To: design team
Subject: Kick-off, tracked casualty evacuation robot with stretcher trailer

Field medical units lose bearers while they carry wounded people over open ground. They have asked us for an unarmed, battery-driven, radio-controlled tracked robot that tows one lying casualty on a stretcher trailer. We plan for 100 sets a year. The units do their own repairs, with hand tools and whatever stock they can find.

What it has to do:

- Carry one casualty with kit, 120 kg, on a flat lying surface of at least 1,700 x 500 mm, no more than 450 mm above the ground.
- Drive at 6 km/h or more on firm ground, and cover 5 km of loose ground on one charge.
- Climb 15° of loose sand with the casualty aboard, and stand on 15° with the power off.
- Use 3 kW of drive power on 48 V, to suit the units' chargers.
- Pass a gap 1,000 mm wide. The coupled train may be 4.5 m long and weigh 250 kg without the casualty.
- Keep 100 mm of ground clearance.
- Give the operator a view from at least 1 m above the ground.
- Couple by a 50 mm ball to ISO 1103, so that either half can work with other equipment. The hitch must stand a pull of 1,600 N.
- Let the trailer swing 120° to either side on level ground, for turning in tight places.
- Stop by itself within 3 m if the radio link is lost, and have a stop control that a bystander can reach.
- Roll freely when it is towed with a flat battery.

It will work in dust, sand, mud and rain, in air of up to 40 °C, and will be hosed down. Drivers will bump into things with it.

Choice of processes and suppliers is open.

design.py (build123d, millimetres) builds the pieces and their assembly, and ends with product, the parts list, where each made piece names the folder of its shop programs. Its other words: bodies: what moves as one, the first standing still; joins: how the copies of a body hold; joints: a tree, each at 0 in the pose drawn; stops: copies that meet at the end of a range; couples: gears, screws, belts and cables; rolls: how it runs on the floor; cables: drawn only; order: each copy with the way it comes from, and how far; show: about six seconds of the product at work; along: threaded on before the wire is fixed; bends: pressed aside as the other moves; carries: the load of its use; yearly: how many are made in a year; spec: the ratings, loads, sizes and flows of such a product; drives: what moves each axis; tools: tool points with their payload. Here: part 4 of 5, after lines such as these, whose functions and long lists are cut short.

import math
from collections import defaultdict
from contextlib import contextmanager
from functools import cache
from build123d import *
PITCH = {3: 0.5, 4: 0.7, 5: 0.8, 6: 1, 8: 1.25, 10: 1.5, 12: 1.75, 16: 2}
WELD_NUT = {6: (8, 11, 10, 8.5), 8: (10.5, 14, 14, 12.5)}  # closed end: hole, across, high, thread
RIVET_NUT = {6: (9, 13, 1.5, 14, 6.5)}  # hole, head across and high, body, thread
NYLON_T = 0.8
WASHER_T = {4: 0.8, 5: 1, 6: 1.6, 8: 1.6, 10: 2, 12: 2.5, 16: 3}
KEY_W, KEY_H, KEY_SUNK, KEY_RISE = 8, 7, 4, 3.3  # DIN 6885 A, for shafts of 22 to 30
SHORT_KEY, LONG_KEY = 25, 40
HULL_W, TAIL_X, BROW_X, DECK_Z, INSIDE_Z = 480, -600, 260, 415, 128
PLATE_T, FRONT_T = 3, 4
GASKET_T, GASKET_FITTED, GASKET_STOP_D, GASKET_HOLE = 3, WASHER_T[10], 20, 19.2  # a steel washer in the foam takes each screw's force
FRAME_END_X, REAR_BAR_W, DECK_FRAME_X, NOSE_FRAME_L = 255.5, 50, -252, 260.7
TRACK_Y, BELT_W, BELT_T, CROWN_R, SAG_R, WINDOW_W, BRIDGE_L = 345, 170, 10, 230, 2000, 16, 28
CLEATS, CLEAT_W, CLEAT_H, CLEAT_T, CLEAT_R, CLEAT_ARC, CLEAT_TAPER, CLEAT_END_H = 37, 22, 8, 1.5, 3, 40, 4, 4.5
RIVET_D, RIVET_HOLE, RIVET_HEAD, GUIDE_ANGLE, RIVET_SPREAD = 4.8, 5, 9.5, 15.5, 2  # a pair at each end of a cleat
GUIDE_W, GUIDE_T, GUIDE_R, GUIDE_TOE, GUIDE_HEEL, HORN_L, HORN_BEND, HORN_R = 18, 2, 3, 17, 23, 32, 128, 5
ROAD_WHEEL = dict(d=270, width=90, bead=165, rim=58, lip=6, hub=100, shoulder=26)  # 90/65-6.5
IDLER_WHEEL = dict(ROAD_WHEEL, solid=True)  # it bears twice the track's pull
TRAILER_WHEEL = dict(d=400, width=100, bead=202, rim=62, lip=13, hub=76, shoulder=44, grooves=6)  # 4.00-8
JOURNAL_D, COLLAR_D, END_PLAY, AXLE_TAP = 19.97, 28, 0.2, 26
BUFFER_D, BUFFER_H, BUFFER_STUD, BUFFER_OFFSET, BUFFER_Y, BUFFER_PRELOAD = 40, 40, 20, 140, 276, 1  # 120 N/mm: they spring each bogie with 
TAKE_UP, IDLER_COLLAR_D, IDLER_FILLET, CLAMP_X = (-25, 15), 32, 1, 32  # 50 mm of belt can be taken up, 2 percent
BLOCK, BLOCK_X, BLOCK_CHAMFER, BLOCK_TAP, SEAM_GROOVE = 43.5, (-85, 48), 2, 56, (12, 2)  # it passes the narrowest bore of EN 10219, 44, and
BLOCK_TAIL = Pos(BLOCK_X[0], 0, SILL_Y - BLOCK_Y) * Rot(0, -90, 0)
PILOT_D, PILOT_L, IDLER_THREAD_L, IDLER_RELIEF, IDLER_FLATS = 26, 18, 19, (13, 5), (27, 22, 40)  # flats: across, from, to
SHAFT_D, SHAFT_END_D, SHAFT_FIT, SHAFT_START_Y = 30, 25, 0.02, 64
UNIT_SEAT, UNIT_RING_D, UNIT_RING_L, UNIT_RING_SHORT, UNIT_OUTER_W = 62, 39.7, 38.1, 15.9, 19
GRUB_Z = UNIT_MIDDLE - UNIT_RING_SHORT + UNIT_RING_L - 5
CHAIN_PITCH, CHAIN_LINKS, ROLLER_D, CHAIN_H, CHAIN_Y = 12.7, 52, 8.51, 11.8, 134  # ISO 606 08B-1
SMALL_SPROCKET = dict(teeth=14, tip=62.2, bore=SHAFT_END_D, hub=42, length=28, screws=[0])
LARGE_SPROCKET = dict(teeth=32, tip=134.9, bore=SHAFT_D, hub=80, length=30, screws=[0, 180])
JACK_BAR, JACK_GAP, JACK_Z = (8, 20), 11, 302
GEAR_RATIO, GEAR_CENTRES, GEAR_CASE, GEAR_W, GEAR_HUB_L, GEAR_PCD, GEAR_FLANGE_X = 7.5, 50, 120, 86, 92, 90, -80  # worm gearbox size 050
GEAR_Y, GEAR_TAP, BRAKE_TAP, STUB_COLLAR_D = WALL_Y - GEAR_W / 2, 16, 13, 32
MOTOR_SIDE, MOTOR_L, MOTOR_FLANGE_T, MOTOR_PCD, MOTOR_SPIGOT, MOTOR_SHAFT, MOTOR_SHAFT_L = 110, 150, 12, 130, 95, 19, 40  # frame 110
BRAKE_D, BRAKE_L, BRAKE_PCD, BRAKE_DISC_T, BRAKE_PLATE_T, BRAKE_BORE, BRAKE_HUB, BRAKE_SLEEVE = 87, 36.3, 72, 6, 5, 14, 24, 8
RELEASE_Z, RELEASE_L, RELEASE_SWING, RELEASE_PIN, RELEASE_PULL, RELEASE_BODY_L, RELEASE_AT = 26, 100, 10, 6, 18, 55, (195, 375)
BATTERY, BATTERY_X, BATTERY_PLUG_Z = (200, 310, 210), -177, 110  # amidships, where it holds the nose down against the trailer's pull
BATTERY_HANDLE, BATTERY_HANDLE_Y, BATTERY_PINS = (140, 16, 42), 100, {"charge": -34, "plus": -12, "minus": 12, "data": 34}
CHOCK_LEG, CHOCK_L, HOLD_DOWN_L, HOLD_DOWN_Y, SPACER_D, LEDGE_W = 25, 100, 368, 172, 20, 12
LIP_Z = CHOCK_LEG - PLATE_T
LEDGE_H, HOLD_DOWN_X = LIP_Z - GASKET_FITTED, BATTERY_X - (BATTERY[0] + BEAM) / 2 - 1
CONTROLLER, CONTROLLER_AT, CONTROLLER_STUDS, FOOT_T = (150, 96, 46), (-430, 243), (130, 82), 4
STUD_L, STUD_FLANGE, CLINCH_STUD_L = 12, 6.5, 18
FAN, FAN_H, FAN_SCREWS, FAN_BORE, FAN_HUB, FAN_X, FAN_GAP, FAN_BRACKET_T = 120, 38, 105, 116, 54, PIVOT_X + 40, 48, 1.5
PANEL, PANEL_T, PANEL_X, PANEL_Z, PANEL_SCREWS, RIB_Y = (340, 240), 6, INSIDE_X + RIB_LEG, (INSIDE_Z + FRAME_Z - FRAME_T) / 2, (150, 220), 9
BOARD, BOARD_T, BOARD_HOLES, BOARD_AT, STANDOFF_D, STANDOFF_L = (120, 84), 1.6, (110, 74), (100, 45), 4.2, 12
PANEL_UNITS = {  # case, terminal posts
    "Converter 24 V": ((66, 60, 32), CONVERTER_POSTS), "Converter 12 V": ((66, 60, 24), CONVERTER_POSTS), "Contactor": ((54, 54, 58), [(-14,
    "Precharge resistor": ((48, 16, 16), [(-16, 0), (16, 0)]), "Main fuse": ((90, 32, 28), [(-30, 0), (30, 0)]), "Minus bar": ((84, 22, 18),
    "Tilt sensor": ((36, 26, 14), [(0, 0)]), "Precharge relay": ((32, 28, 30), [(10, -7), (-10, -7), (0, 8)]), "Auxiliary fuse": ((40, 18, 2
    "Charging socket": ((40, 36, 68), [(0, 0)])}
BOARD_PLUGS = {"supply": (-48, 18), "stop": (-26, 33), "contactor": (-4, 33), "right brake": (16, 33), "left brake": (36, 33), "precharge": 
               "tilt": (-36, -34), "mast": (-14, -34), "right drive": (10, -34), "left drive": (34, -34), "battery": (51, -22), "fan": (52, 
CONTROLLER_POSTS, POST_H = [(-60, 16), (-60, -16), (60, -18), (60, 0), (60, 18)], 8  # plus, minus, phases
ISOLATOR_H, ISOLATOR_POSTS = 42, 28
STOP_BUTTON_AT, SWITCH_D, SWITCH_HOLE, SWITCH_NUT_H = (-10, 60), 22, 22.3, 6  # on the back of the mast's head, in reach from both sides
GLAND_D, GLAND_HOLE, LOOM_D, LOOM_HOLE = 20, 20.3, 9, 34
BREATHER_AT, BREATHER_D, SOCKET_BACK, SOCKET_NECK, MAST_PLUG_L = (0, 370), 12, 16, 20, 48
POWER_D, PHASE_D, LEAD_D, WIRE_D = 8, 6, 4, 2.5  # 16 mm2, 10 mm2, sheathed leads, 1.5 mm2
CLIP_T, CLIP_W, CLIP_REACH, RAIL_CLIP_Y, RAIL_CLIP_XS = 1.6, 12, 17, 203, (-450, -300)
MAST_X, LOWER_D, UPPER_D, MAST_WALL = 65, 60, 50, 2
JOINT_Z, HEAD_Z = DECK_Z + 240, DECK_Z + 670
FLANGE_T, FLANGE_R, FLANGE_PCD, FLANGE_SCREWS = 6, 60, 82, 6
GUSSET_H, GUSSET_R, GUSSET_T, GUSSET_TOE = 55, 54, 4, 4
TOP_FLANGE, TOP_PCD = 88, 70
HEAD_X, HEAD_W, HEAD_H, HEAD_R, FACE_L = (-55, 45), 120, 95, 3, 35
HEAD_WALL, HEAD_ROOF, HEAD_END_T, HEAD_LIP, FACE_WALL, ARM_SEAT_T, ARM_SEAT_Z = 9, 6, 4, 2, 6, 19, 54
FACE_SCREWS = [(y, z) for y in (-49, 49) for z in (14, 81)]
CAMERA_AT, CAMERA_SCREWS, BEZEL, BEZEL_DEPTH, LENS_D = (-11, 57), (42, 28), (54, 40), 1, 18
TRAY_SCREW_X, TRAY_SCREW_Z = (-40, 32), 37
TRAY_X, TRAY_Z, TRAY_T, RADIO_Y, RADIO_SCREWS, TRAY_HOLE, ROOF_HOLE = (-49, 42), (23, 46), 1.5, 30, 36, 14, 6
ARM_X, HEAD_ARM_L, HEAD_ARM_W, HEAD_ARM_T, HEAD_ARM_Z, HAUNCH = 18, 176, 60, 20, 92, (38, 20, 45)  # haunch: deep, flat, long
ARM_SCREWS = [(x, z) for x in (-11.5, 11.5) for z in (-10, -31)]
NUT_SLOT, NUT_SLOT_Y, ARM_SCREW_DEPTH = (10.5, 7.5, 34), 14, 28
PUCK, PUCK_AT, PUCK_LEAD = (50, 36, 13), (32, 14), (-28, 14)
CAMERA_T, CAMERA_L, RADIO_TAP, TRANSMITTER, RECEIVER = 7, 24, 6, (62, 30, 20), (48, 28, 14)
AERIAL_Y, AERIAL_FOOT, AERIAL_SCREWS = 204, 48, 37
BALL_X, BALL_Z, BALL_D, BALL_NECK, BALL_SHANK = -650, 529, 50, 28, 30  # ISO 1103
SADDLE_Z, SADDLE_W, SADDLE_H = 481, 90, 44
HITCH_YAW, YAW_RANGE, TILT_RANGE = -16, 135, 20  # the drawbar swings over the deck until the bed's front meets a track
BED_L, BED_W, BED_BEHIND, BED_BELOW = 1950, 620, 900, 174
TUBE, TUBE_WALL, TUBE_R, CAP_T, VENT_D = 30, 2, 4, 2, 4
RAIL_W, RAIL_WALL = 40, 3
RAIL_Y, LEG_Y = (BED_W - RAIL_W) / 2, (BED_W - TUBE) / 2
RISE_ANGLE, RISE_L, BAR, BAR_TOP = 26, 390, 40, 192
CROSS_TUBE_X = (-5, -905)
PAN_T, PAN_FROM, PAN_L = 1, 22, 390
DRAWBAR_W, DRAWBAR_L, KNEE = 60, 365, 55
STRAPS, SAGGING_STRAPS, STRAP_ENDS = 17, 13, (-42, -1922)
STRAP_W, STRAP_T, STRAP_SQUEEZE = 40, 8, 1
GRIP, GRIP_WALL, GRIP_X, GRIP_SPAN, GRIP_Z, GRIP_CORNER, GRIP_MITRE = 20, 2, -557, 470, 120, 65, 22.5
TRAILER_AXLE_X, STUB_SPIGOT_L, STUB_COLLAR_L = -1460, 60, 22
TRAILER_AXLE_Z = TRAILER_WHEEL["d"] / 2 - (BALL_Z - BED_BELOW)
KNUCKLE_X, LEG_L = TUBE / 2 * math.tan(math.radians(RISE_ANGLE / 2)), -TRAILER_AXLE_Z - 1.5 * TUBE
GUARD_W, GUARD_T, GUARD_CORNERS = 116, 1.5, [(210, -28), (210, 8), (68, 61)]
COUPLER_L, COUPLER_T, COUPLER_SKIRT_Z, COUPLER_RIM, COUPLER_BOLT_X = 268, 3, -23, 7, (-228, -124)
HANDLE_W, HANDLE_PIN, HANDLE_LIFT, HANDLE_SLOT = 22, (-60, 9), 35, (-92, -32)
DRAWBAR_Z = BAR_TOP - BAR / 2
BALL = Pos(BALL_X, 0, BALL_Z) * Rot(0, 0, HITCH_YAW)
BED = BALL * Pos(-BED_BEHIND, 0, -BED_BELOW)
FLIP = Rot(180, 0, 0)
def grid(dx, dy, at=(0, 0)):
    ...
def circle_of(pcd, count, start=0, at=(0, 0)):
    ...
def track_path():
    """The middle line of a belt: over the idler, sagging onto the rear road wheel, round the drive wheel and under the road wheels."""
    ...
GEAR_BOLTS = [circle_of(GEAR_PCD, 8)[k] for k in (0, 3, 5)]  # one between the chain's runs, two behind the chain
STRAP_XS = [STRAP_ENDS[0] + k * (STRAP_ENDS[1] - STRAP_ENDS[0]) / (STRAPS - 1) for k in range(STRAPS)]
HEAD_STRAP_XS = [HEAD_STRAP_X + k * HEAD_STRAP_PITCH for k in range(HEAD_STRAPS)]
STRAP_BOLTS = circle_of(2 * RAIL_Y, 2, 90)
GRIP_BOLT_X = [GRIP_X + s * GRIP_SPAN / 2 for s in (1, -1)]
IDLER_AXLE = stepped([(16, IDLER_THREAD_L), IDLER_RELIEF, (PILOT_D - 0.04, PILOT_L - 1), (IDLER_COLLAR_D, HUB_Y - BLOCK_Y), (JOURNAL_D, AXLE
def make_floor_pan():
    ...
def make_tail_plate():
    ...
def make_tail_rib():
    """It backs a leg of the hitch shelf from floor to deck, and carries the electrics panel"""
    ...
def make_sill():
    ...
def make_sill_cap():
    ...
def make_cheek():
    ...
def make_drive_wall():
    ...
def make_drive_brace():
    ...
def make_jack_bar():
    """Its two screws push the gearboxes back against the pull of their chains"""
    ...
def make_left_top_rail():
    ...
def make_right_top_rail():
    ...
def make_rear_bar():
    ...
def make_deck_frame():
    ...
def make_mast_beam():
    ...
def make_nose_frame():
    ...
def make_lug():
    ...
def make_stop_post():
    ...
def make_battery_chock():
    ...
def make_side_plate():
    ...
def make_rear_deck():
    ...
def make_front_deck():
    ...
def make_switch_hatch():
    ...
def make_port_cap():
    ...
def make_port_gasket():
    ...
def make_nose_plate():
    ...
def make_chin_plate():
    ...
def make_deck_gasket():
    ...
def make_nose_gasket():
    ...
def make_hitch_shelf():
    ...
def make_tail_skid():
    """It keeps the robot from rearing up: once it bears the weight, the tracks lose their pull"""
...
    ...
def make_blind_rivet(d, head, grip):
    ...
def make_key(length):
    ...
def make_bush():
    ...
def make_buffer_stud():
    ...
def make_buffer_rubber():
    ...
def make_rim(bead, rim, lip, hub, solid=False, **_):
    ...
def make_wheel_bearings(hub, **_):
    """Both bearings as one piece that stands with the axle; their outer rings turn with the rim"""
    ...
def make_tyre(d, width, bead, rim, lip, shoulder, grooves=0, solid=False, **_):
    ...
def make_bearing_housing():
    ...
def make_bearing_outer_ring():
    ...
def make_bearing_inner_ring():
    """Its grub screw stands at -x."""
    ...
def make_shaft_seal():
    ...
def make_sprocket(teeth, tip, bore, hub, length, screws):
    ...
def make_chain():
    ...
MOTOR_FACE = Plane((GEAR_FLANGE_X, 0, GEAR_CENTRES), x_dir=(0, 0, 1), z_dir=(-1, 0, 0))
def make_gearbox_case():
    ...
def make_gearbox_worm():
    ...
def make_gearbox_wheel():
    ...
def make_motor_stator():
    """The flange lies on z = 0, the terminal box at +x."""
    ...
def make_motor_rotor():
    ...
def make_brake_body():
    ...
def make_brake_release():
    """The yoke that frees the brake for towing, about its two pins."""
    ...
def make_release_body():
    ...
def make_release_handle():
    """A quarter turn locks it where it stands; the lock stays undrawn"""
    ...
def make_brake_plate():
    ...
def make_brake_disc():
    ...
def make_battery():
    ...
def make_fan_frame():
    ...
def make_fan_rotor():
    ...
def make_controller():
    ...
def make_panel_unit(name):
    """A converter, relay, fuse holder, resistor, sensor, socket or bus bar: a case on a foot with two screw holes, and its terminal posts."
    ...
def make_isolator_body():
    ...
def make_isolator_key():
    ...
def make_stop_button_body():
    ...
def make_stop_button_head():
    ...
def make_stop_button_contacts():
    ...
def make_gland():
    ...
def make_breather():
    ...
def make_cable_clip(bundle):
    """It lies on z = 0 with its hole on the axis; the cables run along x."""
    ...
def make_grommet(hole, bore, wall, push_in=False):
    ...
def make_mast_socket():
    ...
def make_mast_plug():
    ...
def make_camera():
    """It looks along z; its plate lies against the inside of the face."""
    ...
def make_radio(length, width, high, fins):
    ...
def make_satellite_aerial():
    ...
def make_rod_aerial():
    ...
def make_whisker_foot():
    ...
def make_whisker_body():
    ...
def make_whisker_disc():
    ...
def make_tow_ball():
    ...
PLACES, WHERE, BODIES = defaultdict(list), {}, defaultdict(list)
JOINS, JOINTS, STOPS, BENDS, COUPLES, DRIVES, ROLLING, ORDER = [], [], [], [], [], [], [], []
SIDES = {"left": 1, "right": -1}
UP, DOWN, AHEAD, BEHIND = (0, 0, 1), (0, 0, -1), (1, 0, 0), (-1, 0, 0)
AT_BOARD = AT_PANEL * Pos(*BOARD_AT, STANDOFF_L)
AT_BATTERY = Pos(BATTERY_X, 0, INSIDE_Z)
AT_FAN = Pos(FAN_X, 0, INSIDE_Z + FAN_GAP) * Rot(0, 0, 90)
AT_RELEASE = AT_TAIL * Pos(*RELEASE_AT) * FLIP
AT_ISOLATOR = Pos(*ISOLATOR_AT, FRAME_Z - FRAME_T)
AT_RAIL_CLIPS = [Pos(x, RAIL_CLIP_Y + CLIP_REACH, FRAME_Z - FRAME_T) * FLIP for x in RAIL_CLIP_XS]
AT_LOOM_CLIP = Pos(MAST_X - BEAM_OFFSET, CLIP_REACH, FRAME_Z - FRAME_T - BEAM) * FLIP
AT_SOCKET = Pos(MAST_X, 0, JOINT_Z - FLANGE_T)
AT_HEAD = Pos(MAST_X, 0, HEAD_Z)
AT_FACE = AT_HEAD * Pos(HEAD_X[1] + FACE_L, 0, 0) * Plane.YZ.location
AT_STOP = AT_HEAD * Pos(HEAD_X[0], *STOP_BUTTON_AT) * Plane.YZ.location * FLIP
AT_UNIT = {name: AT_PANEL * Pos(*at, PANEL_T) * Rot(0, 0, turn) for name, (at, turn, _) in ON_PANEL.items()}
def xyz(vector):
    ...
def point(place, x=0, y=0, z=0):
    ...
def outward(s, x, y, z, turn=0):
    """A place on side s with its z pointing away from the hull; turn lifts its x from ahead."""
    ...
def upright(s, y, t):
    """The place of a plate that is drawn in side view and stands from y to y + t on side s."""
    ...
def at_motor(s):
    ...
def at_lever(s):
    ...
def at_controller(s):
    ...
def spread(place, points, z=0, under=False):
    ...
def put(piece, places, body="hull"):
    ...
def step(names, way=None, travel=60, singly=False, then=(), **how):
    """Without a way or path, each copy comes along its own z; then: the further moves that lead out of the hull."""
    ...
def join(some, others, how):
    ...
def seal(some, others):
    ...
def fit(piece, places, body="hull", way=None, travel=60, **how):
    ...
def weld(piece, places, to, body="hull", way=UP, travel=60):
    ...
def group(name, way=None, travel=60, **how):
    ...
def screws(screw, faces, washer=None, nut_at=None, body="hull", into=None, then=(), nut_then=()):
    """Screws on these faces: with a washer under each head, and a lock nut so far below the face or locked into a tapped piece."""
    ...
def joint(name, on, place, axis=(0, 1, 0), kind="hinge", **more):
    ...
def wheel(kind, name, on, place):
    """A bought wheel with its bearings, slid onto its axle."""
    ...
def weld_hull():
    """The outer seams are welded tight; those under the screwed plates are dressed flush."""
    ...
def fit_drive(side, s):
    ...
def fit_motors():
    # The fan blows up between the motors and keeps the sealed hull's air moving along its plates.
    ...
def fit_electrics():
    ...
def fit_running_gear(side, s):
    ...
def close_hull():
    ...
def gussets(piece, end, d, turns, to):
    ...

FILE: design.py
def fit_mast():
    foot, middle = Pos(MAST_X, 0, DECK_Z), Pos(MAST_X, 0, JOINT_Z)
    six, four, bolts = range(30, 360, 60), range(45, 360, 90), circle_of(FLANGE_PCD, FLANGE_SCREWS)
    for name, d, low, high, top, turns, nut_at in (("Lower", LOWER_D, foot, middle, "Socket flange", six, None), ("Upper", UPPER_D, middle, AT_HEAD, "Head flange", four, 2 * FLANGE_T)):
        with group(f"{name.lower()} mast", UP):
            tube = fit(f"{name} mast", low * Pos(0, 0, FLANGE_T))
            gussets(f"{name} gusset", low, d, six, tube + weld("Mast flange", low, tube, way=DOWN))
            gussets(f"{name} gusset", high * FLIP, d, turns, tube + weld(top, high * FLIP, tube))
            if top == "Socket flange":
                fit("Mast socket", AT_SOCKET, way=DOWN, travel=280)
                fit("Mast socket nut", middle)
                fit("Mast plug", AT_SOCKET * Pos(0, 0, SOCKET_NECK))
        screws("Button screw M6x20", spread(low, bolts, FLANGE_T), nut_at=nut_at, into=None if nut_at else "Weld nut M6")

    join(fit("Heat ring", AT_HEAD), ["Head flange-1"], "glue")  # heat-conducting silicone; heat paste toward the tray
    box = fit("Head box", AT_HEAD)
    fit("Washer M6", spread(AT_HEAD, circle_of(TOP_PCD, 4), HEAD_WALL), travel=20)
    screws("Button screw M6x25", spread(AT_HEAD, circle_of(TOP_PCD, 4), -FLANGE_T, True), nut_at=FLANGE_T + HEAD_WALL + WASHER_T[6])
    seal(fit("Roof grommet", AT_HEAD * Pos(*PUCK_LEAD, HEAD_H - HEAD_ROOF), travel=20), box)
    for side, s in SIDES.items():
        root = AT_HEAD * Pos(ARM_X, s * HEAD_W / 2, HEAD_ARM_Z) * Rot(0, 0, 90 - 90 * s)
        with group(f"{side} arm", (0, s, 0)):
            arm = seal(fit("Head arm", root), box)
            fit("Lock nut M6", [root * outward(1, x, NUT_SLOT_Y, z, 30) for x, z in ARM_SCREWS], way=DOWN, singly=True)
        screws("Cap screw M6x45", [root * outward(1, x, -ARM_SEAT_T, z) * FLIP for x, z in ARM_SCREWS[::s]], "Washer", then=[[70, 0, 0]])
        place = AT_HEAD * Pos(ARM_X, s * AERIAL_Y, HEAD_ARM_Z)
        aerial = step(put("Rod aerial", place) if s > 0 else put("Whisker aerial foot", place) + put("Whisker aerial", place) + put("Whisker aerial disc", place))
        seal(aerial[:1], arm)
        screws("Tapping screw 4.2x16", spread(place, grid(AERIAL_SCREWS, AERIAL_SCREWS), FOOT_T))
    sides = [AT_HEAD * outward(s, x, HEAD_W / 2, TRAY_SCREW_Z) for s in SIDES.values() for x in TRAY_SCREW_X]
    with group("radios", AHEAD, 110):
        tray = fit("Radio tray", AT_HEAD)
        join(fit("Clinch nut M4", [place * Pos(0, 0, -HEAD_WALL - TRAY_T) * FLIP for place in sides], travel=10), tray, "press")
        for radio, y in (("Video transmitter", RADIO_Y), ("Receiver", -RADIO_Y)):
            fit(radio, AT_HEAD * Pos(0, y, TRAY_Z[0] + TRAY_T))
            screws("Button screw M3x6", spread(AT_HEAD, circle_of(RADIO_SCREWS, 2, at=(0, y)), TRAY_Z[0], True), into=radio)
    seal(screws("Button screw M4x14", sides), box)
    fit("Tray grommet", AT_HEAD * Pos(0, 0, TRAY_Z[0]), travel=20, then=[[70, 0, 0]])
    button = step(put("Stop button body", AT_STOP) + put("Stop button head", AT_STOP, "stop button"))
    fit("Stop button nut", AT_STOP * Pos(0, 0, -HEAD_END_T) * FLIP, travel=110)
    fit("Stop button contacts", AT_STOP, way=AHEAD, travel=110)
    joint("stop button", "hull", AT_STOP, AHEAD, "slide", range=[0, 5], holds_by=button)
    join(fit("Head gasket", AT_FACE * Pos(0, 0, -FACE_L - GASKET_FITTED)), box, "glue")
    with group("face", AHEAD):
        face = fit("Head face", AT_HEAD * Pos(HEAD_X[1], 0, 0))
        seal(fit("Camera", AT_FACE * Pos(*CAMERA_AT, -HEAD_END_T), way=BEHIND), face)
        seal(screws("Button screw M4x10", spread(AT_FACE, grid(*CAMERA_SCREWS, CAMERA_AT), -BEZEL_DEPTH)), face)
    screws("Tapping screw 4.2x45", spread(AT_FACE, FACE_SCREWS, -BEZEL_DEPTH))
    join(fit("Satellite aerial", AT_HEAD * Pos(*PUCK_AT, HEAD_H)), box, "glue")  # on its adhesive pad


def build_trailer():
    across, body = Rot(0, 0, 90), "hitch"
    ahead, behind, left = (xyz(v) for v in (BED.x_axis.direction, -BED.x_axis.direction, BED.y_axis.direction))
    slope = BED * Pos(KNUCKLE_X, 0, -TUBE / 2) * Rot(0, -RISE_ANGLE, 0)
    rails = fit("Bed rail", [BED * Pos(-BED_L, s * RAIL_Y, -TUBE / 2) for s in SIDES.values()], body)
    weld("End tube", BED * Pos(TUBE / 2 - BED_L, RAIL_W - BED_W / 2, -TUBE / 2) * across, rails, body)
    crossings = weld("Cross tube", [BED * Pos(x, -BED_W / 2, -1.5 * TUBE) * across for x in CROSS_TUBE_X], rails, body, DOWN)
    risers = [weld("Riser", slope * Pos(0, s * RAIL_Y, 0), [rail], body, ahead)[0] for s, rail in zip(SIDES.values(), rails)]
    legs = [weld("Axle leg", BED * Pos(TRAILER_AXLE_X, s * LEG_Y, -TUBE) * Rot(0, 90, 0), [rail], body, DOWN)[0] for s, rail in zip(SIDES.values(), rails)]
    axle = weld("Cross tube", BED * Pos(TRAILER_AXLE_X, -BED_W / 2, TRAILER_AXLE_Z) * across, legs, body, DOWN)
    bar = weld("Front bar", BED * Pos(RISE_L + BAR / 2, -BED_W / 2, DRAWBAR_Z) * across, risers, body, ahead)
    drawbar = weld("Drawbar", BED * Pos(RISE_L + BAR, 0, DRAWBAR_Z), bar, body, ahead)
    weld("Drawbar sleeve", [BALL * outward(1, x, -DRAWBAR_W / 2, DRAWBAR_Z - BED_BELOW) for x in COUPLER_BOLT_X], drawbar, body, None)
    weld("Drawbar cap", BED * Pos(RISE_L + BAR + DRAWBAR_L, 0, DRAWBAR_Z) * Plane.YZ.location, drawbar, body, None)
    weld("Head pan", slope * Pos(0, 0, -TUBE / 2 - PAN_T), risers, body, DOWN)
    for s, rail, leg in zip(SIDES.values(), rails, legs):
        weld("Knee", BED * Pos(RISE_L + BAR, s * DRAWBAR_W / 2, DRAWBAR_Z) * Rot(0, 0, 45 * s - 45), bar + drawbar, body)
        weld("Knee", BED * Pos(TRAILER_AXLE_X - GUSSET_T / 2, s * (BED_W / 2 - TUBE), TRAILER_AXLE_Z + TUBE / 2) * Plane.YZ.location * Rot(0, 0, 45 + 45 * s), [leg, *axle], body, ahead)
        weld("Trailer stub", BED * outward(s, TRAILER_AXLE_X, BED_W / 2, TRAILER_AXLE_Z), axle, body, None, 80)
        weld("Bar cap", BED * outward(s, RISE_L + BAR / 2, BED_W / 2, DRAWBAR_Z), bar, body, None)
        weld("Rail cap", BED * Pos(-BED_L, s * RAIL_Y, -TUBE / 2) * Plane.YZ.location * FLIP, [rail], body, None)
        for x, crossing in zip(CROSS_TUBE_X, crossings):
            weld("Tube cap", BED * outward(s, x, BED_W / 2, -1.5 * TUBE), [crossing], body, None)
        weld("Rail sleeve", [BED * outward(s, x, BED_W / 2 - RAIL_W, -TUBE / 2) for x in GRIP_BOLT_X], [rail], body, None)
        wall = weld("Mudguard wall", BED * Pos(TRAILER_AXLE_X, 0, 0) * upright(s, BED_W / 2, GUARD_T), [rail], body)
        weld("Mudguard", BED * Pos(TRAILER_AXLE_X, s * (BED_W + GUARD_W) / 2, 0), [rail, *wall], body)
    for side, s in SIDES.items():
        middle = BED * Pos(GRIP_X, s * (BED_W + GRIP) / 2, 0)
        with group(f"{side} grip", UP):
            top = fit("Grip bar", middle * Pos(GRIP_CORNER - GRIP_SPAN / 2, 0, GRIP_Z), body)
            for half in (middle, middle * Rot(0, 0, 180)):
                corner = weld("Grip corner", half * Pos(-GRIP_SPAN / 2, 0, GRIP_Z - GRIP_CORNER) * Rot(0, -45, 0), top, body, xyz(-half.x_axis.direction))
                foot = half * Pos(-GRIP_SPAN / 2, 0, -TUBE)
                leg = weld("Grip leg", foot * Rot(0, -90, 0), corner, body, DOWN)
                weld("Grip sleeve", foot * outward(1, 0, -GRIP / 2, TUBE / 2), leg, body, None)
                weld("Grip cap", foot * FLIP, leg, body, None)
        screws("Hex bolt M6x70", [BED * outward(s, x, BED_W / 2 + GRIP, -TUBE / 2) for x in GRIP_BOLT_X], "Washer", GRIP + RAIL_W, body)
        name, hub = f"{side} trailer wheel", TRAILER_WHEEL["hub"]
        place = BED * outward(s, TRAILER_AXLE_X, BED_W / 2 + STUB_COLLAR_L + hub / 2, TRAILER_AXLE_Z)
        ROLLING.append([name, wheel("Trailer", name, body, place)])
        screws("Button screw M10x25", [place * Pos(0, 0, hub / 2 + END_PLAY)], "Wide washer", body=body, into="Trailer stub")
        joint(name, body, place, left)
    straps = [BED * Pos(x, 0, 0) for x in STRAP_XS] + [slope * Pos(x, 0, TUBE / 2) for x in HEAD_STRAP_XS]
    for k, strap in enumerate(straps):
        for nut, tube in zip(fit("Rivet nut M6", spread(strap, STRAP_BOLTS), body, travel=20), rails if k < STRAPS else risers):
            join([nut], [tube], "crimp")
        fit("Sagging strap" if k < SAGGING_STRAPS else "Taut strap", strap, body)
        screws("Hex bolt M6x25", spread(strap, STRAP_BOLTS, STRAP_T - STRAP_SQUEEZE), "Wide washer", body=body, into="Rivet nut M6")
    coupler = step(put("Coupler body", BALL, body) + put("Coupler handle", BALL, "coupler handle"))
    screws("Hex bolt M12x90", [BALL * outward(-1, x, DRAWBAR_W / 2 + COUPLER_T, DRAWBAR_Z - BED_BELOW) for x in COUPLER_BOLT_X], "Washer", DRAWBAR_W + 2 * COUPLER_T, body)
    joint("coupler handle", body, BALL * Pos(HANDLE_PIN[0], 0, HANDLE_PIN[1]), left, range=[0, HANDLE_LIFT], holds_by=coupler)


weld_hull()
for side, s in SIDES.items():
    fit_drive(side, s)
fit_motors()
for side, s in SIDES.items():
    fit_running_gear(side, s)
fit_electrics()
close_hull()
fit_mast()
joint("hitch", "hull", BALL, UP, "ball", holds_by="load",  # it swings freely and the ground sets it
      range={"tilt": [-TILT_RANGE, TILT_RANGE], "lean": [-TILT_RANGE, TILT_RANGE], "turn": [-YAW_RANGE - HITCH_YAW, YAW_RANGE - HITCH_YAW]})
with group("trailer", UP, 80):  # the lifted handle draws the jaw back
    build_trailer()


# ================================================================ cables
def cable(d, colour, *corners):
    """A cable along straight runs between these corners, with bends of more than three diameters."""
    corners = [Vector(*corner) for corner in corners]
    runs = [(b - a).normalized() for a, b in zip(corners, corners[1:])]
    through = [(corners[0], runs[0])]
    for corner, before, after in zip(corners[1:], runs, runs[1:]):
        reach = 3.1 * d * math.tan(math.radians(before.get_angle(after)) / 2)
        through += [(corner - before * reach, before), (corner + after * reach, after)]
    through.append((corners[-1], runs[-1]))
    return {"d": d, "finish": f"{colour} rubber", "through": [["hull", xyz(at), xyz(way)] for at, way in through]}


def post(name, k):
    (_, _, high), posts = PANEL_UNITS[name]
    return point(AT_UNIT[name], *posts[k], high + POST_H)


def plug(name):
    return point(AT_BOARD, *BOARD_PLUGS[name], BOARD_T)


def pin(name):
    return point(AT_BATTERY, -BATTERY[0] / 2 - LEDGE_W, BATTERY_PINS[name], BATTERY_PLUG_Z)


def at_x(place, x):
    return [x, place[1], place[2]]


def at_y(place, y):
    return [place[0], y, place[2]]


def at_z(place, z):
    return [place[0], place[1], z]


def jumper(d, colour, a, b, out):
    """From one terminal on the panel to another, standing so far out from it."""
    return cable(d, colour, a, at_x(a, PANEL_X + out), at_x(b, PANEL_X + out), b)


def panel_wiring():
    """The battery's leads cross the rear bay, and are laid aside with its plug; all others keep out of the battery's way."""
    power, lead, wire = POWER_D, LEAD_D, WIRE_D
    key_in, key_out = (point(AT_ISOLATOR, s * ISOLATOR_POSTS / 2, 0, -ISOLATOR_H - POST_H) for s in (-1, 1))
    live, switched, fused, main = post("Contactor", 0), post("Contactor", 1), post("Auxiliary fuse", 1), post("Main fuse", 1)
    ends = {"plus": (power, "red", post("Main fuse", 0)), "minus": (power, "black", post("Minus bar", 1)), "charge": (PHASE_D, "black", post("Charging socket", 0)), "data": (lead, "grey", plug("battery"))}
    cables = [cable(d, colour, pin(name), at_x(pin(name), HOLD_DOWN_X - 50), at_x(end, PANEL_X + 110), end) for name, (d, colour, end) in ends.items()]
    beside = [key_in[0], key_in[1] - 20, key_in[2]]
    cables += [cable(power, "red", main, at_x(key_in, main[0]), key_in), cable(power, "red", key_out, beside, at_x(beside, live[0]), live),
               jumper(wire, "red", live, post("Auxiliary fuse", 0), 82), jumper(wire, "red", fused, post("Precharge relay", 0), 56),
               jumper(wire, "red", post("Precharge relay", 1), post("Precharge resistor", 1), 78), jumper(wire, "red", post("Precharge resistor", 0), switched, 82),
               jumper(lead, "grey", post("Precharge relay", 2), plug("precharge"), 64),
               jumper(lead, "grey", post("Converter 24 V", 2), plug("supply"), 66), jumper(lead, "grey", post("Tilt sensor", 0), plug("tilt"), 42)]
    coil = point(AT_UNIT["Contactor"], PANEL_UNITS["Contactor"][0][0] / 2, 0, 48)
    cables.append(cable(lead, "grey", coil, at_x(plug("contactor"), coil[0]), plug("contactor")))
    for name, out in (("Converter 24 V", 76), ("Converter 12 V", 70)):
        cables += [jumper(wire, "red", fused, post(name, 0), out), jumper(wire, "black", post("Minus bar", 3), post(name, 1), out)]
    return [*cables, jumper(lead, "grey", point(AT_RELEASE, 0, 6, -RELEASE_BODY_L), plug("release"), 40)]


def drive_wiring(side, s):
    power, lead = POWER_D, LEAD_D
    controller, motor = at_controller(s), at_motor(s)
    feed, back, *phases = (point(controller, x, y, CONTROLLER[2] + POST_H) for x, y in CONTROLLER_POSTS)
    switched, bar = post("Contactor", 1), post("Minus bar", 1 + s)
    cables = [cable(power, "red", switched, at_y(feed, s * 110), feed), cable(power, "black", bar, at_x(bar, PANEL_X + 59), [PANEL_X + 59, s * 120, back[2]], at_y(back, s * 160), back)]
    for start, along in zip(sorted(phases, key=lambda at: at[2]), (45, 30, 15)):
        end = point(motor, MOTOR_SIDE / 2 + 11, s * 28, MOTOR_L - along)
        cables.append(cable(PHASE_D, "orange", start, at_x(start, end[0]), at_y(end, start[1]), end))
    start, end = point(controller, CONTROLLER[0] / 2, s * 24, 26), point(motor, MOTOR_SIDE / 2 + 11, 0, MOTOR_L - 55)
    cables.append(cable(lead, "grey", start, at_x(start, end[0] + 16), [end[0] + 16, start[1], end[2]], at_x(end, end[0] + 16), end))
    start, end, x = plug(f"{side} drive"), point(controller, -CONTROLLER[0] / 2, -s * 15, 26), PANEL_X + 48
    cables.append(cable(lead, "grey", start, at_x(start, x), [x, start[1], end[2]], at_x(end, x), end))
    start, end, x, y = point(motor, -15, s * 41, MOTOR_L + RELEASE_Z), plug(f"{side} brake"), PANEL_X + 55, s * 168
    cables.append(cable(lead, "blue", start, at_y(start, y), [BATTERY_X, y, 324], [x, y, 324], at_x(end, x), end))

    start, end = point(AT_RELEASE, z=-RELEASE_BODY_L), point(at_lever(s), RELEASE_L)
    eye, x = point(motor, RELEASE_L, 0, MOTOR_L + BRAKE_L - 4), BATTERY_X - 5 * s
    first, last = (point(clip, along, CLIP_REACH + s * (lead / 2 + 0.1), CLIP_T + LOOM_D / 2) for clip, along in zip(AT_RAIL_CLIPS, (-15, 15)))
    bowden = cable(lead, "black", start, at_x(start, start[0] + 15), first, last, [DECK_FRAME_X, last[1], eye[2]], [x, last[1], eye[2]], at_x(eye, x), eye, end)
    bowden["through"][0][0], bowden["through"][-1][0] = "release handle", f"{side} release"
    return [*cables, bowden]


def fan_wiring():
    start, end, y = plug("fan"), point(AT_FAN, FAN / 2, 0, FAN_H - 6), BATTERY[1] / 2 + 15
    return [cable(LEAD_D, "grey", start, at_x(start, PANEL_X + 36), [PANEL_X + 36, y, end[2]], at_y(end, y), end)]

def mast_wiring():
    lead, wire, tray, cables = LEAD_D, WIRE_D, TRAY_Z[0] + TRAY_T, []
    radios = [AT_HEAD * Pos(0, s * RADIO_Y, tray + high) for s, high in ((1, TRANSMITTER[2]), (-1, RECEIVER[2]))]
    clip, contacts, over = point(AT_LOOM_CLIP, -21, CLIP_REACH, CLIP_T + LOOM_D / 2), point(AT_STOP, z=-47), HEAD_Z + 66
    tails = [[at_z(point(radio), over), point(radio)] for radio in radios] + [[at_z(contacts, over)]]
    for k, (start, (x, y), tail) in enumerate(zip((post("Converter 12 V", 2), plug("mast"), plug("stop")), circle_of(LOOM_D - lead - 0.2, 3, 120), tails)):
        side, z, out = BATTERY[1] / 2 + 10 + 5 * k, clip[2] - x, PANEL_X + 82 - 5 * k
        cables.append(cable(lead, "black", start, at_x(start, out), [out, side, z], [clip[0], side, z], [clip[0], y, z], [MAST_X + x, y, z], point(AT_SOCKET, x, y, -SOCKET_BACK)))
        cables.append(cable(lead, "black", point(AT_SOCKET, x, y, SOCKET_NECK + MAST_PLUG_L), [MAST_X + x, y, over], *tail))
    for s, radio in zip((1, -1), radios):
        bore, start, aerial = HEAD_Z + HEAD_ARM_Z - HEAD_ARM_T / 2, point(radio, ARM_X), point(AT_HEAD, ARM_X, s * AERIAL_Y, HEAD_ARM_Z)
        cables.append(cable(wire, "black", start, at_z(start, bore), at_z(aerial, bore), aerial))
    start, end = point(AT_FACE, *CAMERA_AT, -HEAD_END_T - CAMERA_L), point(AT_HEAD, 26, RADIO_Y, tray + TRANSMITTER[2])
    cables.append(cable(wire, "yellow", start, at_x(start, end[0]), at_z(end, start[2]), end))
    start, hole, end = point(AT_HEAD, PUCK_AT[0] - PUCK[0] / 2, PUCK_AT[1], HEAD_H + 8), point(AT_HEAD, *PUCK_LEAD, 47), point(AT_HEAD, -18, -RADIO_Y, tray + RECEIVER[2])
    return [*cables, cable(wire, "black", start, at_z(hole, start[2]), hole, at_z(end, hole[2]), end)]


def harness():
    return [*panel_wiring(), *[lead for side, s in SIDES.items() for lead in drive_wiring(side, s)], *fan_wiring(), *mast_wiring()]


# ================================================================ materials and finishes
OLIVE, GREEN, DARK, ZINC = "#4b5540 paint", "#24402f paint", "#2e322c paint", "zinc steel"
MILD, STRONG, SHEET_ALLOY = "mild steel S235", "structural steel S355", "aluminium 5052-H32"  # S355 sheet that is bent is the cold-forming grade S355MC
MADE = [
    (MILD, OLIVE, ["Sill cap", "Drive brace", "Left top rail", "Right top rail", "Nose frame", "Lug", "Battery chock", "Striker", "Tail rib", "Jack bar", "Fan bracket",
                   "Hold down spacer", "Wheel drum", "Wheel ring", "Mast flange", "Socket flange", "Head flange", "Lower mast", "Upper mast", "Lower gusset", "Upper gusset"]),
    (STRONG, OLIVE, ["Floor pan", "Tail plate", "Sill", "Cheek", "Drive wall", "Rear bar", "Deck frame", "Mast beam", "Hitch shelf", "Tail skid", "Cross pipe", "Stop post", "Stop bracket",
                     "Bogie arm", "Bogie hub", "Road axle", "Tension cap", "Tooth plate", "Slot cover"]),
    ("stainless steel 304", "stainless steel", ["Pivot pin"]),
    (SHEET_ALLOY, OLIVE, ["Side plate", "Rear deck", "Front deck", "Switch hatch", "Port cap", "Nose plate", "Chin plate", "Bogie plate"]),
    (STRONG, DARK, ["Hitch angle", "Hitch saddle"]),
    ("steel DC01", ZINC, ["Sand shield"]),
    ("steel C45", ZINC, ["Drive hub", "Cleat"]),
    ("steel C45", "blackened steel", ["Track guide"]),
    ("alloy steel 42CrMo4", ZINC, ["Drive shaft", "Gearbox shaft", "Idler axle"]),  # bar as sold, quenched and tempered
    ("aluminium 6061-T6", "black anodised aluminium", ["Seal housing", "Slide block"]),
    (SHEET_ALLOY, "aluminium", ["Electrics panel", "Radio tray", "Sheath stop"]),
    ("aluminium 6061-T6", "aluminium", ["Hold down", "Heat ring"]),
    ("rubber EPDM", "#404144 rubber", ["Taut strap", "Sagging strap"]),  # belting with two polyester plies, EP 250/2
    ("foam", "black foam", ["Deck gasket", "Nose gasket", "Head gasket", "Battery pad"]),  # closed-cell EPDM
    ("rubber EPDM", "black rubber", ["Port gasket"]),
    ("ASA", "#4b5540 plastic", ["Head box", "Head face", "Head arm"]),
    ("FR4", "green plastic", ["Control board"]),
    (STRONG, GREEN, ["Bed rail", "Riser", "Front bar", "Drawbar", "Cross tube", "End tube", "Axle leg", "Trailer stub", "Mudguard", "Mudguard wall"]),
    (MILD, GREEN, ["Tube cap", "Rail cap", "Bar cap", "Drawbar cap", "Grip cap", "Drawbar sleeve", "Rail sleeve", "Grip sleeve", "Knee", "Head pan", "Grip leg", "Grip corner", "Grip bar"])]
STANDARDS = {"Button screw": "ISO7380", "Hatch screw": "ISO7380", "Cap screw": "ISO4762", "Hex bolt": "ISO4017", "Set screw": "ISO4026", "Tapping screw": "TAPPING",
             "Lock nut": "ISO7040", "Nut": "ISO4032", "Washer": "ISO7089", "Sealing washer": "NYLON", "Clinch nut": "CLINCH"}


def thread(d, place, depth, male=False, pitch=None):
    """A thread from this place down its z."""
    return {"male": male, "d": d, "pitch": pitch or PITCH[d], "from": point(place), "to": point(place, z=-depth)}


def unit(sold_as, *parts):
    """A bought unit; each part: name, material, finish, grams, and its threads."""
    return {name: {"bought": sold_as, "material": material, "finish": finish, "grams": grams, **({"threads": threads} if threads else {})} for name, material, finish, grams, *threads in parts}


def sprocket_threads(hub, length, bore, screws, **_):
    return [thread(6, Rot(0, 0, turn) * Pos(hub / 2, 0, length / 2) * Rot(0, 90, 0), (hub - bore) / 2 - KEY_RISE * (turn == 0)) for turn in screws]


PIECES = {
    **{name: {"folder": name.lower().replace(" ", "_"), "material": material, "finish": finish} for material, finish, names in MADE for name in names},
    **{name: {"bought": f"{standard} {name.split()[-1]}", "finish": ZINC} for name in PLACES for kind, standard in STANDARDS.items() if name.startswith(kind)},
    **unit(f"endless conveyor belt EP 400/3, three fabric plies, {BELT_W} x {BELT_T} x {track_path().length:.0f}, spliced and punched to order", ("Track belt", "rubber with polyester fabric plies", "#38383a rubber", 4600)),
    **unit("steel blind rivet 4.8 x 20, dome, zinc steel, grip 12 to 15", ("Rivet", "mild steel", ZINC, 3.7)),
    **unit("blind rivet nut M6, flat head, sheet 0.5-3, steel", ("Rivet nut M6", "zinc steel", ZINC, 4.3, thread(6, Pos(0, 0, RIVET_NUT[6][4] - RIVET_NUT[6][3]), RIVET_NUT[6][4]))),
    **unit("weld stud ISO 13918 PT, 5 x 0.8 thread, 12 long", ("Weld stud", MILD, "steel", 2, thread(5, Pos(0, 0, STUD_L), STUD_L - 1, True))),
    **unit("flush-head self-clinching stud, 5 x 0.8 thread, 18 long", ("Clinch stud", "stainless steel 304", OLIVE, 2.6, thread(5, Pos(0, 0, -PLATE_T), CLINCH_STUD_L - PLATE_T, True))),
    "Standoff": {"bought": f"STANDOFF M3x{STANDOFF_L}"},
    "Gasket stop": {"bought": "ISO7089 M10", "finish": ZINC},
    **unit("closed-end round weld nut for M6 screws, hole 8", ("Weld nut M6", MILD, OLIVE, 5.5, thread(6, Pos(0, 0, WELD_NUT[6][3]), WELD_NUT[6][3] + 0.9))),
    **unit("closed-end round weld nut for M8 screws, hole 10.5", ("Weld nut M8", MILD, OLIVE, 12, thread(8, Pos(0, 0, WELD_NUT[8][3]), WELD_NUT[8][3] + 0.9))),
    **unit("Belleville washer DIN 2093 B 25, 25 x 12.2 x 0.9", ("Disc spring", "stainless spring steel 301", "stainless steel", 2.6)),
    **unit("large or penny washer ISO7093 M6, 18 x 1.6, zinc steel", ("Wide washer M6", "mild steel", ZINC, 2.8)),
    **unit("large or penny washer M8, 30 x 1.5, zinc steel", ("Wide washer M8", "mild steel", ZINC, 7.7)),
    **unit("large or penny washer ISO7093 M10, 30 x 2.5, zinc steel", ("Wide washer M10", "mild steel", ZINC, 12)),
    **unit("large or penny washer ISO7093 M12, 37 x 3, zinc steel", ("Wide washer M12", "mild steel", ZINC, 22)),
    **unit("parallel key DIN6885 A 8 x 7 x 25, steel C45", ("Short key", "steel C45", "bright steel", 10)),
    **unit("parallel key DIN6885 A 8 x 7 x 40, steel C45", ("Long key", "steel C45", "bright steel", 17)),
    **unit("flanged plain bush 30 x 34 x 26, flange 42, wrapped bronze lined with PTFE", ("Bush", "phosphor bronze", "bronze", 52)),
    **unit("rubber buffer 40 x 40, 55 Shore A, with M8 stud", ("Buffer rubber", "rubber", "black rubber", 54), ("Buffer stud", "steel", ZINC, 27, thread(8, Location(), BUFFER_STUD, True))),
    **unit("pneumatic wheel 90/65-6.5, 270 x 90, with two sealed bearings 6204, 150 kg",
           ("Road tyre", "rubber", "black rubber", 1150), ("Road rim", "aluminium", "#3c3e40 paint", 760), ("Road bearings", "bearing steel", "steel", 270)),
    **unit("solid rubber wheel 270 x 90, with two sealed bearings 6204, 300 kg",
           ("Idler tyre", "rubber", "black rubber", 2800), ("Idler rim", "aluminium", "#3c3e40 paint", 760), ("Idler bearings", "bearing steel", "steel", 270)),
    **unit("pneumatic wheel 4.00-8, 400 x 100, with two sealed bearings 6204, 200 kg",
           ("Trailer tyre", "rubber", "black rubber", 2030), ("Trailer rim", "mild steel S235", ZINC, 1965), ("Trailer bearings", "bearing steel", "steel", 260)),
    **unit("piloted round flange bearing unit UCFC206, shaft 30", ("Bearing housing", "cast iron", "green paint", 900), ("Bearing outer ring", "bearing steel 100Cr6", "bright steel", 170),
           ("Bearing inner ring", "bearing steel 100Cr6", "bright steel", 140, thread(6, Pos(-UNIT_RING_D / 2, 0, GRUB_Z) * Rot(0, -90, 0), (UNIT_RING_D - SHAFT_D) / 2))),
    **unit("rotary shaft seal 30 x 47 x 7, type AS, nbr", ("Shaft seal", "rubber NBR", "black rubber", 16)),
    **unit("sprocket 08B-1, 14 teeth, bore 25, keyway 8", ("Small sprocket", "steel C45", "steel", 250, *sprocket_threads(**SMALL_SPROCKET))),
    **unit("sprocket 08B-1, 32 teeth, bore 30, keyway 8", ("Large sprocket", "steel C45", "steel", 1420, *sprocket_threads(**LARGE_SPROCKET))),
    **unit(f"roller chain 08B-1, simplex, {CHAIN_LINKS} pitches", ("Chain", "steel", "grey steel", 460)),
    **unit("worm gearbox size 050, 7.5:1, hollow output 25, flange for frame 110",
           ("Gearbox case", "aluminium A380", "#8d9aa8 paint", 1900, *[thread(8, place, MOTOR_FLANGE_T) for place in spread(MOTOR_FACE.location, circle_of(MOTOR_PCD, 4, 45))],
            *[thread(8, place, GEAR_TAP) for s in (1, -1) for place in (outward(s, x, GEAR_W / 2, z) for x, z in GEAR_BOLTS)]),
           ("Gearbox worm", "hardened steel", "steel", 600), ("Gearbox wheel", "bronze on cast iron", "bronze", 1100)),
    **unit("brushless motor 48 V 1500 W, 3000 rpm, 4.8 N m, frame 110, with Hall sensors, thermistor and steel brake face",
           ("Motor stator", "aluminium, steel and copper", "black paint", 3900, *[thread(4, place, BRAKE_TAP) for place in spread(Location(), circle_of(BRAKE_PCD, 3), MOTOR_L)]),
           ("Motor rotor", "steel and magnets", "steel", 1600)),
    **unit("spring-applied brake 4 N m, 24 V, bore 14, 87 x 36.3, with hand release", ("Brake release", MILD, ZINC, 65),
           ("Brake body", MILD, ZINC, 613), ("Brake plate", MILD, "grey steel", 207), ("Brake disc", "steel hub, aluminium disc with linings", "blackened steel", 80)),
    **unit("twist-lock T-handle for two Bowden cables, sealed, with interlock switch",
           ("Release body", "aluminium", "aluminium", 45, thread(SWITCH_D, Location(), 13, True, 1.5)), ("Release handle", "PA6 on steel", "yellow plastic", 45),
           ("Release nut", "brass", "chrome", 12, thread(SWITCH_D, Pos(0, 0, SWITCH_NUT_H), SWITCH_NUT_H, pitch=1.5))),
    **unit("ball-bearing DC fan, frame 120, 38 deep, 24 V 6.7 W, 185 m3/h", ("Fan frame", "PBT", "black plastic", 180), ("Fan rotor", "PBT", "black plastic", 124)),
    **unit("lithium iron phosphate battery pack 48 V 50 Ah, 150 A peak, with protection board, thermistors, CAN, handles and keyed plug", ("Battery", "steel case", "#27354d paint", 24000)),
    **unit("keyed charging socket 58 V 20 A in its fused housing", ("Charging socket", "PBT", "black plastic", 70)),
    **unit("four-quadrant brushless motor controller 48 V, 40 A rated, 70 A peak, with speed loop and CAN", ("Controller", "aluminium", "aluminium", 800)),
    **unit("sealed DC converter 48 V to 24 V 120 W, fused", ("Converter 24 V", "aluminium", "aluminium", 260)),
    **unit("sealed DC converter 48 V to 12 V 36 W, fused", ("Converter 12 V", "aluminium", "aluminium", 170)),
    **unit("sealed DC contactor 200 A, coil 24 V 8 W", ("Contactor", "PBT", "black plastic", 380)),
    **unit("precharge resistor 47 ohm 50 W, aluminium clad", ("Precharge resistor", "aluminium", "brass", 30)),
    **unit("sealed DC relay 10 A 72 V, coil 24 V 1.6 W", ("Precharge relay", "PBT", "black plastic", 40)),
    **unit("blade fuse 10 A 58 V in its covered holder", ("Auxiliary fuse", "PBT", "black plastic", 20)),
    **unit("bolt-down fuse 150 A 58 V in its covered holder", ("Main fuse", "PBT", "black plastic", 110)),
    **unit("covered bus bar 150 A, four studs", ("Minus bar", "PBT", "black plastic", 120)),
    **unit("tilt sensor 5 V, I2C, potted", ("Tilt sensor", "PBT", "grey plastic", 25)),
    **unit("battery isolator switch 48 V 200 A with key, IP66", ("Isolator body", "PA6", "black plastic", 190, thread(SWITCH_D, Pos(0, 0, 16), 15, True, 1.5)), ("Isolator key", "PA6", "#2f55a8 plastic", 12),
           ("Isolator nut", "brass", "chrome", 12, thread(SWITCH_D, Pos(0, 0, SWITCH_NUT_H), SWITCH_NUT_H, pitch=1.5))),
    **unit("latching mushroom stop switch 22 mm, 2 NC, 24 V 6 A, IP66",
           ("Stop button body", "PA6", "yellow plastic", 14, thread(SWITCH_D, Location(), 13, True, 1.5)), ("Stop button head", "PA6", "red plastic", 14), ("Stop button contacts", "PA6", "grey plastic", 28),
           ("Stop button nut", "PA6", "grey plastic", 4, thread(SWITCH_D, Pos(0, 0, SWITCH_NUT_H), SWITCH_NUT_H, pitch=1.5))),
    **unit("nylon cable gland 20 x 1.5 with a seal for three cables, and locknut",
           ("Gland", "PA6", "black plastic", 10, thread(GLAND_D, Location(), 11, True, 1.5)), ("Gland nut", "PA6", "black plastic", 2, thread(GLAND_D, Pos(0, 0, SWITCH_NUT_H), SWITCH_NUT_H, pitch=1.5))),
    **unit("membrane breather 12 x 1.5, IP68, with locknut", ("Breather", "PA6", "black plastic", 3, thread(BREATHER_D, Location(), 11, True, 1.5)),
           ("Breather nut", "PA6", "black plastic", 1, thread(BREATHER_D, Pos(0, 0, SWITCH_NUT_H), SWITCH_NUT_H, pitch=1.5))),
    **unit("nylon cable clamp for a 9 mm bundle", ("Loom clip", "PA6", "black plastic", 1.5)),
    **unit("slit push-in sealing grommet, EPDM, hole 6, cable 2.5, wall 6", ("Roof grommet", "rubber EPDM", "black rubber", 0.4)),
    **unit("gripping grommet, EPDM, hole 14, bundle 9, wall 1.5", ("Tray grommet", "rubber EPDM", "black rubber", 0.7)),
    **unit("keyed panel connector, 8 poles, 5 A, IP67, thread 20 x 1", ("Mast socket", "PA6", "black plastic", 12, thread(GLAND_D, Pos(0, 0, SOCKET_NECK), SOCKET_NECK, True, 1)),
           ("Mast socket nut", "PA6", "black plastic", 2, thread(GLAND_D, Pos(0, 0, SWITCH_NUT_H), SWITCH_NUT_H, pitch=1)), ("Mast plug", "PA6", "black plastic", 18, thread(GLAND_D, Location(), 6, pitch=1))),
    **unit("day and night camera module 12 V 2 W", ("Camera", "aluminium", "black plastic", 50, *[thread(4, place, CAMERA_T) for place in spread(Location(), grid(*CAMERA_SCREWS))])),
    **unit("video transmitter 12 V 6 W", ("Video transmitter", "aluminium", "aluminium", 60, *[thread(3, place, RADIO_TAP) for place in spread(FLIP, circle_of(RADIO_SCREWS, 2))])),
    **unit("radio control and satellite receiver 5 V 1 W with failsafe", ("Receiver", "aluminium", "black paint", 30, *[thread(3, place, RADIO_TAP) for place in spread(FLIP, circle_of(RADIO_SCREWS, 2))])),
    **unit("tow ball 50 mm ISO 1103 with M16 shank", ("Tow ball", "steel C45", ZINC, 750, thread(16, Pos(0, 0, SADDLE_Z - BALL_Z), BALL_SHANK, True))),
    **unit("pressed ball coupler 750 kg, 50 mm ball, for 60 wide drawbar", ("Coupler body", "steel", ZINC, 1200), ("Coupler handle", "steel", ZINC, 350)),
    **unit("satellite patch antenna with adhesive pad and MMCX plug", ("Satellite aerial", "ASA", "black plastic", 45)),
    **unit("flange-mount rod antenna, 50 ohm, SMA pigtail", ("Rod aerial", "glass fibre", OLIVE, 160)),
    **unit("flange-mount broadband antenna with four whiskers and ground disc, 50 ohm, SMA pigtail",
           ("Whisker aerial foot", "aluminium", OLIVE, 50), ("Whisker aerial", "steel and acetal", "black plastic", 150), ("Whisker aerial disc", "aluminium", "aluminium", 55))}

for hull_screw in ("Button screw M6x16", "Button screw M8x16", "Button screw M8x20"):
    PIECES[hull_screw]["finish"] = "blackened steel"  # black zinc-nickel
PIECES["Rivet"]["set"] = True
PIECES["Hold down spacer"]["threads"] = [thread(8, Pos(0, 0, LIP_Z), LIP_Z)]
PIECES["Jack bar"]["threads"] = [thread(8, place, JACK_BAR[0]) for place in spread(Location(), circle_of(2 * GEAR_Y, 2), JACK_BAR[0])]
PIECES["Idler axle"]["threads"] = [thread(16, Pos(0, 0, IDLER_AXLE[0][1] + IDLER_THREAD_L), IDLER_THREAD_L, True)]
PIECES["Slide block"]["threads"] = [thread(16, Pos(0, 0, -PILOT_L), BLOCK - PILOT_L), thread(12, BLOCK_TAIL, BLOCK_TAP), thread(10, Pos(CLAMP_X, 0, 0), AXLE_TAP)]


def copies(piece, shape):
    return [place * shape for place in PLACES[piece]]


if __name__ == "__main__":
    assembly = Compound(children=[
        *copies("Floor pan", make_floor_pan()),  # Floor pan
        *copies("Weld stud", make_weld_stud()),  # Weld stud
        *copies("Sill", make_sill()),  # Sill
        *copies("Cross pipe", make_cross_pipe()),  # Cross pipe
        *copies("Pivot pin", make_pivot_pin()),  # Pivot pin
        *copies("Tail plate", make_tail_plate()),  # Tail plate
        *copies("Tail rib", make_tail_rib()),  # Tail rib
        *copies("Hitch shelf", make_hitch_shelf()),  # Hitch shelf
        *copies("Tail skid", make_tail_skid()),  # Tail skid
        *copies("Drive wall", make_drive_wall()),  # Drive wall
        *copies("Drive brace", make_drive_brace()),  # Drive brace
        *copies("Jack bar", make_jack_bar()),  # Jack bar
        *copies("Fan bracket", make_fan_bracket()),  # Fan bracket
        *copies("Battery chock", make_battery_chock()),  # Battery chock
        *copies("Sill cap", make_sill_cap()),  # Sill cap
        *copies("Cheek", make_cheek()),  # Cheek
        *copies("Lug", make_lug()),  # Lug
        *copies("Stop post", make_stop_post()),  # Stop post
        *copies("Left top rail", make_left_top_rail()),  # Left top rail
        *copies("Right top rail", make_right_top_rail()),  # Right top rail
        *copies("Rear bar", make_rear_bar()),  # Rear bar
        *copies("Mast beam", make_mast_beam()),  # Mast beam
        *copies("Deck frame", make_deck_frame()),  # Deck frame
        *copies("Nose frame", make_nose_frame()),  # Nose frame
        *copies("Bearing housing", make_bearing_housing()),  # Bearing housing
        *copies("Bearing outer ring", make_bearing_outer_ring()),  # Bearing outer ring
        *copies("Bearing inner ring", make_bearing_inner_ring()),  # Bearing inner ring
        *copies("Seal housing", make_seal_housing()),  # Seal housing
        *copies("Shaft seal", make_shaft_seal()),  # Shaft seal
        *copies("Sand shield", make_sand_shield()),  # Sand shield
        *copies("Large sprocket", make_sprocket(**LARGE_SPROCKET)),  # Large sprocket
        *copies("Drive shaft", make_drive_shaft()),  # Drive shaft
        *copies("Short key", make_key(SHORT_KEY)),  # Short key
        *copies("Gearbox case", make_gearbox_case()),  # Gearbox case
        *copies("Gearbox worm", make_gearbox_worm()),  # Gearbox worm
        *copies("Gearbox wheel", make_gearbox_wheel()),  # Gearbox wheel
        *copies("Gearbox shaft", make_gearbox_shaft()),  # Gearbox shaft
        *copies("Long key", make_key(LONG_KEY)),  # Long key
        *copies("Small sprocket", make_sprocket(**SMALL_SPROCKET)),  # Small sprocket
        *copies("Chain", make_chain()),  # Chain
        *copies("Motor stator", make_motor_stator()),  # Motor stator
        *copies("Motor rotor", make_motor_rotor()),  # Motor rotor
        *copies("Brake body", make_brake_body()),  # Brake body
        *copies("Brake plate", make_brake_plate()),  # Brake plate
        *copies("Brake disc", make_brake_disc()),  # Brake disc
        *copies("Brake release", make_brake_release()),  # Brake release
        *copies("Sheath stop", make_sheath_stop()),  # Sheath stop
        *copies("Release body", make_release_body()),  # Release body
        *copies("Release handle", make_release_handle()),  # Release handle
        *copies("Release nut", make_panel_nut(SWITCH_D, 26)),  # Release nut
        *copies("Fan frame", make_fan_frame()),  # Fan frame
        *copies("Fan rotor", make_fan_rotor()),  # Fan rotor
        *copies("Controller", make_controller()),  # Controller
        *copies("Gland", make_gland()),  # Gland
        *copies("Gland nut", make_panel_nut(GLAND_D, 26)),  # Gland nut
        *copies("Loom clip", make_cable_clip(LOOM_D)),  # Loom clip
        *copies("Breather", make_breather()),  # Breather
        *copies("Breather nut", make_panel_nut(BREATHER_D, 17)),  # Breather nut
        *copies("Electrics panel", make_electrics_panel()),  # Electrics panel
        *copies("Standoff", make_sleeve(3, STANDOFF_D, STANDOFF_L)),  # Standoff
        *copies("Control board", make_control_board()),  # Control board
        *copies("Converter 24 V", make_panel_unit("Converter 24 V")),  # Converter 24 V
        *copies("Converter 12 V", make_panel_unit("Converter 12 V")),  # Converter 12 V
        *copies("Contactor", make_panel_unit("Contactor")),  # Contactor
        *copies("Precharge resistor", make_panel_unit("Precharge resistor")),  # Precharge resistor
        *copies("Main fuse", make_panel_unit("Main fuse")),  # Main fuse
        *copies("Minus bar", make_panel_unit("Minus bar")),  # Minus bar
        *copies("Tilt sensor", make_panel_unit("Tilt sensor")),  # Tilt sensor
        *copies("Precharge relay", make_panel_unit("Precharge relay")),  # Precharge relay
        *copies("Auxiliary fuse", make_panel_unit("Auxiliary fuse")),  # Auxiliary fuse
        *copies("Charging socket", make_panel_unit("Charging socket")),  # Charging socket
        *copies("Stop button body", make_stop_button_body()),  # Stop button body
        *copies("Stop button head", make_stop_button_head()),  # Stop button head
        *copies("Stop button nut", make_panel_nut(SWITCH_D, 26)),  # Stop button nut
        *copies("Stop button contacts", make_stop_button_contacts()),  # Stop button contacts
        *copies("Battery pad", make_battery_pad()),  # Battery pad
        *copies("Battery", make_battery()),  # Battery
        *copies("Hold down spacer", make_hold_down_spacer()),  # Hold down spacer
        *copies("Hold down", make_hold_down()),  # Hold down
        *copies("Side plate", make_side_plate()),  # Side plate
        *copies("Clinch stud", make_clinch_stud()),  # Clinch stud
        *copies("Stop bracket", make_stop_bracket()),  # Stop bracket
        *copies("Buffer rubber", make_buffer_rubber()),  # Buffer rubber
        *copies("Buffer stud", make_buffer_stud()),  # Buffer stud
        *copies("Slide block", make_slide_block()),  # Slide block
        *copies("Slot cover", make_slot_cover()),  # Slot cover
        *copies("Idler axle", make_idler_axle()),  # Idler axle
        *copies("Tension cap", make_tension_cap()),  # Tension cap
        *copies("Disc spring", make_disc_spring()),  # Disc spring
        *copies("Bogie arm", make_bogie_arm()),  # Bogie arm
        *copies("Bogie hub", make_bogie_hub()),  # Bogie hub
        *copies("Road axle", make_road_axle()),  # Road axle
        *copies("Striker", make_striker()),  # Striker
        *copies("Bush", make_bush()),  # Bush
        *copies("Road tyre", make_tyre(**ROAD_WHEEL)),  # Road tyre
        *copies("Road rim", make_rim(**ROAD_WHEEL)),  # Road rim
        *copies("Road bearings", make_wheel_bearings(**ROAD_WHEEL)),  # Road bearings
        *copies("Idler tyre", make_tyre(**IDLER_WHEEL)),  # Idler tyre
        *copies("Idler rim", make_rim(**IDLER_WHEEL)),  # Idler rim
        *copies("Idler bearings", make_wheel_bearings(**IDLER_WHEEL)),  # Idler bearings
        *copies("Bogie plate", make_bogie_plate()),  # Bogie plate
        *copies("Drive hub", make_drive_hub()),  # Drive hub
        *copies("Track belt", make_track_belt()),  # Track belt
        *copies("Track guide", make_track_guide()),  # Track guide
        *copies("Cleat", make_cleat()),  # Cleat
        *copies("Rivet", make_blind_rivet(RIVET_D, RIVET_HEAD, CLEAT_T + BELT_T + GUIDE_T)),  # Rivet
        *copies("Tooth plate", make_tooth_plate()),  # Tooth plate
        *copies("Wheel drum", make_wheel_drum()),  # Wheel drum
        *copies("Wheel ring", make_wheel_ring()),  # Wheel ring
        *copies("Isolator body", make_isolator_body()),  # Isolator body
        *copies("Deck gasket", make_deck_gasket()),  # Deck gasket
        *copies("Gasket stop", make_sleeve(10.5, GASKET_STOP_D, GASKET_FITTED)),  # Gasket stop
        *copies("Switch hatch", make_switch_hatch()),  # Switch hatch
        *copies("Isolator nut", make_panel_nut(SWITCH_D, 26)),  # Isolator nut
        *copies("Isolator key", make_isolator_key()),  # Isolator key
        *copies("Rear deck", make_rear_deck()),  # Rear deck
        *copies("Front deck", make_front_deck()),  # Front deck
        *copies("Port gasket", make_port_gasket()),  # Port gasket
        *copies("Port cap", make_port_cap()),  # Port cap
        *copies("Sealing washer M4", make_sleeve(4.3, 9, NYLON_T)),  # Sealing washer M4
        *copies("Nose gasket", make_nose_gasket()),  # Nose gasket
        *copies("Chin plate", make_chin_plate()),  # Chin plate
        *copies("Nose plate", make_nose_plate()),  # Nose plate
        *copies("Hitch saddle", make_hitch_saddle()),  # Hitch saddle
        *copies("Tow ball", make_tow_ball()),  # Tow ball
        *copies("Hitch angle", make_hitch_angle()),  # Hitch angle
        *copies("Lower mast", make_lower_mast()),  # Lower mast
        *copies("Mast flange", make_mast_flange()),  # Mast flange
        *copies("Lower gusset", make_lower_gusset()),  # Lower gusset
        *copies("Socket flange", make_socket_flange()),  # Socket flange
        *copies("Mast socket", make_mast_socket()),  # Mast socket
        *copies("Mast socket nut", make_panel_nut(GLAND_D, 26)),  # Mast socket nut
        *copies("Mast plug", make_mast_plug()),  # Mast plug
        *copies("Upper mast", make_upper_mast()),  # Upper mast
        *copies("Upper gusset", make_upper_gusset()),  # Upper gusset
        *copies("Head flange", make_head_flange()),  # Head flange
        *copies("Heat ring", make_heat_ring()),  # Heat ring
        *copies("Head box", make_head_box()),  # Head box
        *copies("Roof grommet", make_grommet(ROOF_HOLE, WIRE_D, HEAD_ROOF, push_in=True)),  # Roof grommet
        *copies("Head arm", make_head_arm()),  # Head arm
        *copies("Rod aerial", make_rod_aerial()),  # Rod aerial
        *copies("Whisker aerial foot", make_whisker_foot()),  # Whisker aerial foot
        *copies("Whisker aerial", make_whisker_body()),  # Whisker aerial
        *copies("Whisker aerial disc", make_whisker_disc()),  # Whisker aerial disc
        *copies("Radio tray", make_radio_tray()),  # Radio tray
        *copies("Tray grommet", make_grommet(TRAY_HOLE, LOOM_D, TRAY_T)),  # Tray grommet
        *copies("Video transmitter", make_radio(*TRANSMITTER, 4)),  # Video transmitter
        *copies("Receiver", make_radio(*RECEIVER, 0)),  # Receiver
        *copies("Head gasket", make_head_gasket()),  # Head gasket
        *copies("Head face", make_head_face()),  # Head face
        *copies("Camera", make_camera()),  # Camera
        *copies("Satellite aerial", make_satellite_aerial()),  # Satellite aerial
        *copies("Bed rail", make_bed_rail()),  # Bed rail
        *copies("End tube", make_end_tube()),  # End tube
        *copies("Cross tube", make_cross_tube()),  # Cross tube
        *copies("Riser", make_riser()),  # Riser
        *copies("Axle leg", make_axle_leg()),  # Axle leg
        *copies("Front bar", make_front_bar()),  # Front bar
        *copies("Drawbar", make_drawbar()),  # Drawbar
        *copies("Drawbar sleeve", make_drawbar_sleeve()),  # Drawbar sleeve
        *copies("Drawbar cap", make_drawbar_cap()),  # Drawbar cap
        *copies("Head pan", make_head_pan()),  # Head pan
        *copies("Knee", make_knee()),  # Knee
